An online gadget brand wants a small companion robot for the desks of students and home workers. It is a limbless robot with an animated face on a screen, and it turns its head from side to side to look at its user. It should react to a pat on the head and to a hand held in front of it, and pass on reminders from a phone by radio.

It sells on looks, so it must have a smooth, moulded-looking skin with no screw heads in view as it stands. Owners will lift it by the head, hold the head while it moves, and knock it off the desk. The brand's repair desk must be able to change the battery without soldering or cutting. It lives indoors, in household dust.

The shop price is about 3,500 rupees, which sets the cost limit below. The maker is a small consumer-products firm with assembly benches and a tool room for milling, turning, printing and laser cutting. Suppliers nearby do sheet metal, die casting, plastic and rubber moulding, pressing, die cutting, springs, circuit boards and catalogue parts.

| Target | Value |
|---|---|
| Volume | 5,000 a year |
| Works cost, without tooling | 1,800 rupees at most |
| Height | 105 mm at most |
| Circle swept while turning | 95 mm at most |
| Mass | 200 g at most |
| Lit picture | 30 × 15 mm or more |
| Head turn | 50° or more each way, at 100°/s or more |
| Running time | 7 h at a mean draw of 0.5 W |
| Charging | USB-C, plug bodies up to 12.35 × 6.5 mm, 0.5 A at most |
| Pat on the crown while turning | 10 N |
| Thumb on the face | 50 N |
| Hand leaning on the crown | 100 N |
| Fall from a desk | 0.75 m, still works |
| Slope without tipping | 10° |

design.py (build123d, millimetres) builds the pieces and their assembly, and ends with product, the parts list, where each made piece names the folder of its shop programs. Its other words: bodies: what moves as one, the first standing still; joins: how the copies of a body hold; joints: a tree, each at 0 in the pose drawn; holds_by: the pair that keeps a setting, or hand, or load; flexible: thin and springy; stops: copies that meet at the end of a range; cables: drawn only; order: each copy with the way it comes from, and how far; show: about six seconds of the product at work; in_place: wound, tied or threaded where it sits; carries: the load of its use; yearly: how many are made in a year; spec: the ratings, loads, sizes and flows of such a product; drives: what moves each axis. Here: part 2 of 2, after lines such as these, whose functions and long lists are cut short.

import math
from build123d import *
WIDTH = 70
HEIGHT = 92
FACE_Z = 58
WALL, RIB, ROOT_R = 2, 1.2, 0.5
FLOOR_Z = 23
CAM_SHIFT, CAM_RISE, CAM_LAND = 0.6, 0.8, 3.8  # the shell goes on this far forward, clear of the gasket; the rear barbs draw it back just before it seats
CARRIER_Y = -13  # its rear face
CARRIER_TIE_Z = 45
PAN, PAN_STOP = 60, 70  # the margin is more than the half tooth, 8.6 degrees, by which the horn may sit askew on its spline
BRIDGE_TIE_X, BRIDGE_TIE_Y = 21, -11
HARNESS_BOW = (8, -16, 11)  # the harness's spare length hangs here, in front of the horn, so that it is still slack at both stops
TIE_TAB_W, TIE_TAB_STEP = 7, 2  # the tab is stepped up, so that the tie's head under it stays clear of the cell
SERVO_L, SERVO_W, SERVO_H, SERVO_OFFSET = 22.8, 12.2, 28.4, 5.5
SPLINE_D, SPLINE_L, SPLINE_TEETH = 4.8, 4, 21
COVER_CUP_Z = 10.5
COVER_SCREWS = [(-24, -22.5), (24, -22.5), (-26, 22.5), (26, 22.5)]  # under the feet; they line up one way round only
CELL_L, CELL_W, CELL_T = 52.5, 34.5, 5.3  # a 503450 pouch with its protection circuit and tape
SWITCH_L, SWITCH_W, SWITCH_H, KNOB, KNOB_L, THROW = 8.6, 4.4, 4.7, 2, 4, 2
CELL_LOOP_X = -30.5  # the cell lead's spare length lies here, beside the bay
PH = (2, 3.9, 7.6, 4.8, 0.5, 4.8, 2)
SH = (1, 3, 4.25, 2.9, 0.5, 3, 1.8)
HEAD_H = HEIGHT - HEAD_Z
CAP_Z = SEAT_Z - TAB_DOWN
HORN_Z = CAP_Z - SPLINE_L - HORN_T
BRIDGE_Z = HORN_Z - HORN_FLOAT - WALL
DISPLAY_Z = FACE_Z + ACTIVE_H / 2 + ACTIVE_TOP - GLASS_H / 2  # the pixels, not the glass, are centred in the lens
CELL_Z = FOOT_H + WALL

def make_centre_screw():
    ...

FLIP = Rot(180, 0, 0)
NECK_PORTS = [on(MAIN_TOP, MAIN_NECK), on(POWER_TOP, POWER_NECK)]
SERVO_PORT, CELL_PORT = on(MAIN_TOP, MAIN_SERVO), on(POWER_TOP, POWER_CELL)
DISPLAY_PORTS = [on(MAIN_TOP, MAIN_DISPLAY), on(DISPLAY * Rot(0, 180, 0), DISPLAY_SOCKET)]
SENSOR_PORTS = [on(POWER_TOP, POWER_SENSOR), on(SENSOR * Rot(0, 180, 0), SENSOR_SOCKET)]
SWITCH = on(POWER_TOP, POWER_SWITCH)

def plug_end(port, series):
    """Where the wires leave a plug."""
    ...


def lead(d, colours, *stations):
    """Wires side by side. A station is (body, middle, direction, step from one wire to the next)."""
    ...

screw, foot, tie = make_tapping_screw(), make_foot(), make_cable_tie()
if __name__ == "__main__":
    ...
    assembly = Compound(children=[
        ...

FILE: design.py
        *[Pos(x, y, COVER_CUP_Z - WALL) * FLIP * screw for x, y in COVER_SCREWS],  # Screw
        Pos(0, 0, HORN_Z) * FLIP * make_centre_screw(),  # Centre screw-1
    ])


def copies(name, first, last):
    return [f"{name}-{k}" for k in range(first, last + 1)]


def put(names, way=None, travel=15):
    names = [names] if isinstance(names, str) else names
    return {"put": names, "from": way, "travel": travel} if way else {"put": names}


ABOVE, BELOW, FRONT, BEHIND, LEFT, RIGHT = (0, 0, 1), (0, 0, -1), (0, -1, 0), (0, 1, 0), (-1, 0, 0), (1, 0, 0)
WHITE = "#f1f0ed plastic"
SERVO_NAME = "micro servo MG90S, metal gears 270:1, potentiometer, 4.8 to 6 V, 0.75 A stalled"
SWITCH_NAME = "slide switch OS102011MA1Q, right angle, with detent, 12 V 0.1 A"
HARNESS_Y = CARRIER_Y + 0.5
WIRES = ["red", "black", "blue", "yellow"]

product = {
    "name": "ToonFace desk companion robot",
    "yearly": 5000,
    "pieces": {
        "Head shell": {"folder": "head_shell", "material": "ABS", "finish": WHITE},
        "Base shell": {"folder": "base_shell", "material": "ABS", "finish": WHITE},
        "Bottom cover": {"folder": "bottom_cover", "material": "ABS", "finish": WHITE},
        "Head floor": {"folder": "head_floor", "material": "ABS", "finish": "#262624 plastic"},
        "Carrier": {"folder": "carrier", "material": "ABS", "finish": "black plastic"},
        "Hub bridge": {"folder": "hub_bridge", "material": "ABS", "finish": "black plastic"},
        "Neck retainer": {"folder": "neck_retainer", "material": "acetal (POM)", "finish": "white plastic"},
        "Thrust washer": {"folder": "thrust_washer", "material": "acetal (POM)", "finish": "black plastic"},
        "Sensor window": {"folder": "sensor_window", "material": "PC", "finish": "#1c1c1c plastic"},  # a black grade that passes infrared
        "Face lens": {"folder": "face_lens", "material": "acrylic", "finish": "#0c1010 plastic"},  # smoked; it looks black until pixels light
        "Lens tape": {"folder": "lens_tape", "material": "PET", "finish": "black plastic"},
        "Display gasket": {"folder": "display_gasket", "material": "foam", "finish": "black foam"},
        "Cell pad": {"folder": "cell_pad", "material": "foam", "finish": "grey foam"},
        "Cell guard": {"folder": "cell_guard", "material": "PET", "finish": "black plastic"},
        "Touch electrode": {"folder": "touch_electrode", "material": "copper", "finish": "copper"},
        "Touch spring": {"folder": "touch_spring", "material": "phosphor bronze", "finish": "tin", "flexible": True},
        "Main board": {"folder": "main_board", "material": "FR4", "finish": "green plastic"},
        "Power board": {"folder": "power_board", "material": "FR4", "finish": "green plastic"},
        "Sensor board": {"folder": "sensor_board", "material": "FR4", "finish": "green plastic"},
        # The servo comes with a short lead and a PH plug. The connectors' contacts and solder pins are not drawn
        "Servo case": {"bought": SERVO_NAME, "finish": "#23406e plastic", "material": "ABS", "grams": 12.4},
        "Servo output": {"bought": SERVO_NAME, "finish": "brass", "material": "brass C360", "grams": 1,
                         "threads": [{"male": False, "d": 2, "pitch": 0.4, "from": [0, 0, SPLINE_L], "to": [0, 0, SPLINE_L - 5]}]},
        "Servo horn": {"bought": "double-arm servo horn, 21 teeth", "finish": "white plastic", "material": "PA6", "grams": 0.4},
        "Display": {"bought": "OLED display module 1.54 inch, 128 x 64, cyan, SSD1309, I2C, 3.3 V 0.1 W", "finish": "black plastic", "material": "glass", "grams": 10},
        "Cell": {"bought": "lithium-polymer cell 503450, 3.7 V 1000 mAh, with protection circuit and thermistor", "finish": "aluminium", "grams": 20},
        "Proximity sensor": {"bought": "infrared proximity sensor APDS-9160-003, I2C, 3.3 V", "finish": "black plastic", "grams": 0.01},
        "USB socket": {"bought": "USB-C socket USB4125, 6 pins, 5 V 3 A", "finish": "stainless steel", "grams": 0.6},
        "Switch body": {"bought": SWITCH_NAME, "finish": "stainless steel", "grams": 0.4},
        "Switch knob": {"bought": SWITCH_NAME, "finish": "black plastic", "grams": 0.1},
        "Neck socket": {"bought": "JST PH socket S4B-PH-K, 4 pins, 2 A", "finish": "ivory plastic", "material": "PA6", "grams": 0.3},
        "Neck plug": {"bought": "JST PH plug PHR-4, 4 pins, 2 A", "finish": "white plastic", "material": "PA6", "grams": 0.2},
        "Power socket": {"bought": "JST PH socket S3B-PH-K, 3 pins, 2 A", "finish": "ivory plastic", "material": "PA6", "grams": 0.2},
        "Power plug": {"bought": "JST PH plug PHR-3, 3 pins, 2 A", "finish": "white plastic", "material": "PA6", "grams": 0.2},
        "Data socket": {"bought": "JST SH socket SM04B-SRSS-TB, 4 pins, 1 A", "finish": "ivory plastic", "material": "PA6", "grams": 0.1},
        "Data plug": {"bought": "JST SH plug SHR-04V-S-B, 4 pins, 1 A", "finish": "white plastic", "material": "PA6", "grams": 0.05},
        "Cable tie": {"bought": "cable tie 2.5 x 100, trimmed", "finish": "white plastic", "material": "PA6", "grams": 0.1},
        "Foot": {"bought": "FOOT 12x1.5", "finish": "#cfcdc8 rubber"},
        "Screw": {"bought": "TAPPING 2x6"},
        "Centre screw": {"bought": "ISO7045 M2x5"},  # with a locking patch
    },
    "bodies": {
        "base": ["Base shell-1"],
        "head": ["Head floor-1", "Head shell-1", "Neck retainer-1", "Servo case-1", "Carrier-1", "Display-1", "Main board-1", "Touch electrode-1",
                 "Face lens-1", "Lens tape-1", "Display gasket-1", "Neck socket-1", "Neck plug-1", "Power socket-1", "Power plug-1",
                 *copies("Data socket", 1, 2), *copies("Data plug", 1, 2), "Touch spring-1", "Cable tie-1", *copies("Screw", 1, 13)],
        "knob": ["Switch knob-1"],
    },
    "joins": [
        # Tape, gasket, electrode, pad, guard and feet are self-adhesive; the adhesive is not drawn
        ["Face lens-1", "Lens tape-1", "glue"], ["Lens tape-1", "Head shell-1", "glue"], ["Display gasket-1", "Display-1", "glue"],
        ["Touch electrode-1", "Head shell-1", "glue"], ["Cell pad-1", "Bottom cover-1", "glue"], ["Cell-1", "Cell pad-1", "glue"], ["Cell guard-1", "Cell-1", "glue"],
        *[[name, "Bottom cover-1", "glue"] for name in copies("Foot", 1, 4)],
        *[[name, "Main board-1", "solder"] for name in ("Neck socket-1", "Power socket-1", "Data socket-1", "Touch spring-1")],
        *[[name, "Power board-1", "solder"] for name in ("Neck socket-2", "Power socket-2", "Data socket-3", "USB socket-1", "Switch body-1")],
        *[[name, "Sensor board-1", "solder"] for name in ("Data socket-4", "Proximity sensor-1")],
        ["Data socket-2", "Display-1", "solder"],  # the module is bought with this socket on it
        # The plugs hold by their maker's friction lock and pull out by hand
        *[[f"{kind} plug-{k}", f"{kind} socket-{k}", "press"] for kind, count in (("Neck", 2), ("Power", 2), ("Data", 4)) for k in range(1, count + 1)],
        ["Cable tie-1", "Carrier-1", "tie"], ["Cable tie-2", "Hub bridge-1", "tie"],
        ["Head shell-1", "Head floor-1", "snap"],
    ],
    "joints": [
        # The controller keeps the pan within its range; a hand can turn the head on to PAN_STOP, where the floor's lug meets the groove's end.
        {"name": "pan", "type": "hinge", "on": "base", "moves": "head", "at": [0, 0, FLOOR_Z], "axis": [0, 0, 1], "range": [-PAN, PAN]},
        {"name": "power switch", "type": "slide", "on": "base", "moves": "knob", "at": list(SWITCH.position), "axis": [1, 0, 0], "range": [0, THROW],  # on at 0
         "holds_by": ["Switch knob-1", "Switch body-1"]},
    ],
    "stops": [{"joint": "power switch", "at": end, "between": ["Switch knob-1", "Switch body-1"]} for end in (0, THROW)],
    # The servo turns its own case, and the head with it, against the horn in the bridge's jaws. With the neck greased, friction and speeding up
    # ask about 0.01 N m, and 0.02 under a pat. At its first start the controller feels for both stops by the servo's current, and keeps their middle as zero.
    "drives": [{"joint": "pan", "by": ["Servo case-1", "Servo output-1"], "rated": 0.04, "peak": 0.12, "speed": 120, "brake": False}],
    # Rails
    #   VBUS   5 V, 0.5 A at most: USB-C socket, through a 0.75 A resettable fuse, to the charger, which limits the current and starts softly
    #   VBAT   3.7 V, 1.5 A with the head held: protected cell, by the cell lead (plus, minus, thermistor), to the power board and its 2 A fuse
    #   VLOAD  the charger's output: the cell's volts, or 4.4 V on USB, where the cell adds what the port may not give
    #   VSYS   as VLOAD, and down to 2.7 V with the head held on a nearly empty cell: after the transistors that the slide switch works,
    #          by the neck harness to the main board; the switch thus cuts the drive, and this torque needs no stop button
    #   VSENS  as VSYS, through a 0.2 A resettable fuse, for the sensor board, which has its own regulator
    #   +5V    5.1 V, 0.9 A: boost converter that draws 1.5 A at most, and so gives way to 3.8 V if a radio burst meets a held head on a nearly empty cell
    #   VSERVO +5V behind a transistor, which the controller opens between moves and on a stall
    #   +3V3   3.3 V, 0.5 A: step-down converter behind +5V, for controller, display and buzzer
    #   +3V0   3 V, 1 mA: regulator behind +3V3, for the touch chip alone
    # Loads
    #   servo (own driver and potentiometer, 0.75 A stalled, no brake): VSERVO, pulses and ground through a shunt, by the servo lead
    #   display: +3V3, ground and I2C by the display lead
    #   touch electrode: to the touch chip by the touch spring, so that no wire ties the shell to the frame
    #   proximity sensor: VSENS, ground and I2C by the sensor lead and the neck harness
    #   charge: a green lamp for USB and a red one until the cell is full, also with the switch off; a gauge on the cell, read by I2C through the neck harness
    "cables": [
        *lead(0.9, WIRES,  # neck harness; it is marked for its two ties, with 58 of wire between them
              ("head", plug_end(NECK_PORTS[0], PH), RIGHT, (0, 0, -2)),
              ("head", (30, 5.5, FACE_Z), FRONT, (0, 0, -1.4)),
              ("head", (23, -2, FACE_Z), (-1, -0.3, 0), (0, 0, -1)),
              ("head", (7, -9, FACE_Z - 2), (-1, -0.5, -0.7), (0.6, 0, -0.8)),
              ("head", (0, HARNESS_Y, CARRIER_TIE_Z + 2), BELOW, (1, 0, 0)),
              ("head", (0, HARNESS_Y, CARRIER_TIE_Z - 2), BELOW, (1, 0, 0)),
              ("head", (-7.5, -10.7, 33), BELOW, (0.8, 0.45, 0)),
              ("base", (0, -11, 21), BELOW, (0, 0.9, 0)),
              ("base", (0, -11, 17.5), BELOW, (0, 0.9, 0)),
              ("base", HARNESS_BOW, RIGHT, (0, 1.1, 0)),
              ("base", (BRIDGE_TIE_X - 2, BRIDGE_TIE_Y, BRIDGE_Z + TIE_TAB_STEP - 0.5), RIGHT, (0, 1, 0)),
              ("base", (BRIDGE_TIE_X + 3, BRIDGE_TIE_Y, BRIDGE_Z + TIE_TAB_STEP - 0.5), RIGHT, (0, 1, 0)),
              ("base", (30, 1, BRIDGE_Z - 0.5), BEHIND, (-1, 0, 0)),
              ("base", plug_end(NECK_PORTS[1], PH), LEFT, (0, -2, 0))),
        *lead(0.9, ["brown", "red", "orange"],  # servo lead
              ("head", (SERVO_OFFSET - SERVO_L / 2, 0, CAP_Z + SERVO_H - 3), LEFT, (0, 1, 0)),
              ("head", (-12, 0, 40), BELOW, (-0.9, 0.6, 0)),
              ("head", (-12, 5.5, 34.5), BEHIND, (-1.4, 0, 0)),
              ("head", plug_end(SERVO_PORT, PH), ABOVE, (-2, 0, 0))),
        *lead(0.6, WIRES,  # display lead
              ("head", plug_end(DISPLAY_PORTS[0], SH), LEFT, (0, 0, 1)),
              ("head", (-29, 5.5, FACE_Z), FRONT, (0, 0, 0.8)),
              ("head", (-19, -4, FACE_Z), (1, -0.5, 0), (0, 0, 0.8)),
              ("head", (-10, -14, DISPLAY_Z), FRONT, (0, 0, 0.8)),
              ("head", plug_end(DISPLAY_PORTS[1], SH), RIGHT, (0, 0, 1))),
        *lead(0.6, WIRES,  # sensor lead, with a half twist
              ("base", plug_end(SENSOR_PORTS[0], SH), FRONT, (-1, 0, 0)),
              ("base", (0, 4.5, 10.8), FRONT, (-0.8, 0, 0)),
              ("base", (0, -4, 10.8), FRONT, (0, 0, 0.7)),
              ("base", (0, -12, 10.8), FRONT, (0.8, 0, 0)),
              ("base", (0, -22, 17), FRONT, (0.8, 0, 0)),
              ("base", plug_end(SENSOR_PORTS[1], SH), BELOW, (1, 0, 0))),
        *lead(0.9, ["red", "black", "white"],  # cell lead, long enough to lay the cover beside the base
              ("base", (-CELL_L / 2, 11.5, CELL_Z + 1.5), LEFT, (0, 1.5, 0)),
              ("base", (CELL_LOOP_X, 5, 8), FRONT, (-1, 0, 0)),
              ("base", (CELL_LOOP_X, -8, 8), FRONT, (-1, 0, 0)),
              ("base", (CELL_LOOP_X, -11.5, 11.5), ABOVE, (-1, 0, 0)),
              ("base", (CELL_LOOP_X, -8, 15), BEHIND, (-1, 0, 0)),
              ("base", (CELL_LOOP_X, 5, 13), BEHIND, (-1, 0, 0)),
              ("base", plug_end(CELL_PORT, PH), RIGHT, (0, 2, 0))),
    ],
    "order": [
        {"group": "main board", "steps": [put("Main board-1"), put(["Neck socket-1", "Power socket-1", "Data socket-1", "Touch spring-1"], BEHIND, 20)]},
        {"group": "display", "steps": [put("Display-1"), put("Data socket-2", BEHIND), put("Data plug-2", LEFT, 6)]},
        {"group": "carrier", "steps": [
            put("Carrier-1"), {"put": ["Cable tie-1"], "in_place": "tied"},  # the harness is tied on while both sides are open
            put("@display", FRONT), put(copies("Screw", 3, 6), FRONT), put("Display gasket-1", FRONT),
            put("@main board", BEHIND), put(copies("Screw", 7, 8), BEHIND), put("Data plug-1", LEFT, 6), put("Neck plug-1", RIGHT, 6)]},
        {"group": "face", "steps": [put("Face lens-1"), put("Lens tape-1", BEHIND)]},
        {"group": "shell", "steps": [put("Head shell-1"), put("Touch electrode-1", BELOW, 70), put("@face", FRONT)]},
        {"group": "head", "steps": [
            put("Head floor-1"), put(["Servo case-1", "Servo output-1"], ABOVE, 70), put(copies("Screw", 1, 2), ABOVE, 60),
            put("@carrier", ABOVE, 70), put(copies("Screw", 9, 10), ABOVE, 60), put("Power plug-1", BELOW, 6),
            {"put": ["@shell"], "path": [[0, 0, CAM_LAND], [0, -CAM_SHIFT, CAM_RISE], [0, 0, HEAD_H]]}]},
        {"group": "sensor", "steps": [put("Sensor board-1"), put("Proximity sensor-1", FRONT), put("Data socket-4", BEHIND), put("Data plug-4", ABOVE, 8)]},
        {"group": "power board", "steps": [
            put("Power board-1"), put(["Neck socket-2", "Power socket-2", "Data socket-3", "USB socket-1"], BELOW), put(["Switch body-1", "Switch knob-1"], BELOW)]},
        # The tie goes in with the bridge as an open U, with both ends hanging down; it is closed over the harness, drawn tight and trimmed from below
        {"group": "bridge", "steps": [put("Hub bridge-1"), {"put": ["Cable tie-2"], "in_place": "threaded"}]},
        {"group": "cover", "steps": [put("Bottom cover-1"), put("Cell pad-1", ABOVE), put("Cell-1", ABOVE), put("Cell guard-1", ABOVE)]},
        put("Base shell-1"),
        {"put": ["Sensor window-1"], "path": [[0, 6, 0], [0, 0, -15]]},
        put("@sensor", BELOW, 20),
        put("Thrust washer-1", ABOVE),  # greased on both faces
        put("@head", ABOVE),
        put("Neck retainer-1", BELOW, 25),  # greased on sleeve and flange
        put(copies("Screw", 11, 13), BELOW, 25),
        {"put": ["@power board"], "path": [[0, -4, 0], [0, 0, -20]]},
        put(copies("Screw", 14, 15), BELOW, 20),
        {"put": ["Neck plug-2"], "path": [[5.5, 0, 0], [0, 0, -15]]},
        put("Servo horn-1", BELOW, 20),  # with the head square to the base, and the controller, on USB, holding the servo at its middle
        put("Centre screw-1", BELOW, 20),
        put("@bridge", BELOW, 20),
        put(copies("Screw", 16, 17), BELOW, 20),
        {"put": ["Data plug-3"], "path": [[0, -3.5, 0], [0, 0, -15]]},
        {"put": ["Power plug-2"], "path": [[-5.5, 0, 0], [0, 0, -15]]},
        put("@cover", BELOW),
        put(copies("Screw", 18, 21), BELOW),
        put(copies("Foot", 1, 4), BELOW),
    ],
    "show": [
        {"light": True, "seconds": 0.6},
        {"move": {"pan": PAN}, "seconds": 1.1},
        {"move": {"pan": -PAN}, "seconds": 1.8},
        {"move": {"pan": 15}, "seconds": 1},
        {"move": {"pan": -15}, "seconds": 0.5},
        {"move": {"pan": 15}, "seconds": 0.5},
        {"move": {"pan": 0}, "seconds": 0.5},
    ],
    "carries": [{"on": ["Head shell-1"], "newtons": 10}],  # a pat on the crown
    "spec": {"size": [WIDTH, None, HEIGHT], "grams": 140, "volts": 3.7, "watts": 0.5, "run_hours": 7,
             "loads": [{"on": "Face lens-1", "newtons": 50, "way": [0, 1, 0]},  # a thumb on the face
                       {"on": "Head shell-1", "newtons": 100, "way": [0, 0, -1]}]},  # a hand that leans on the crown
}
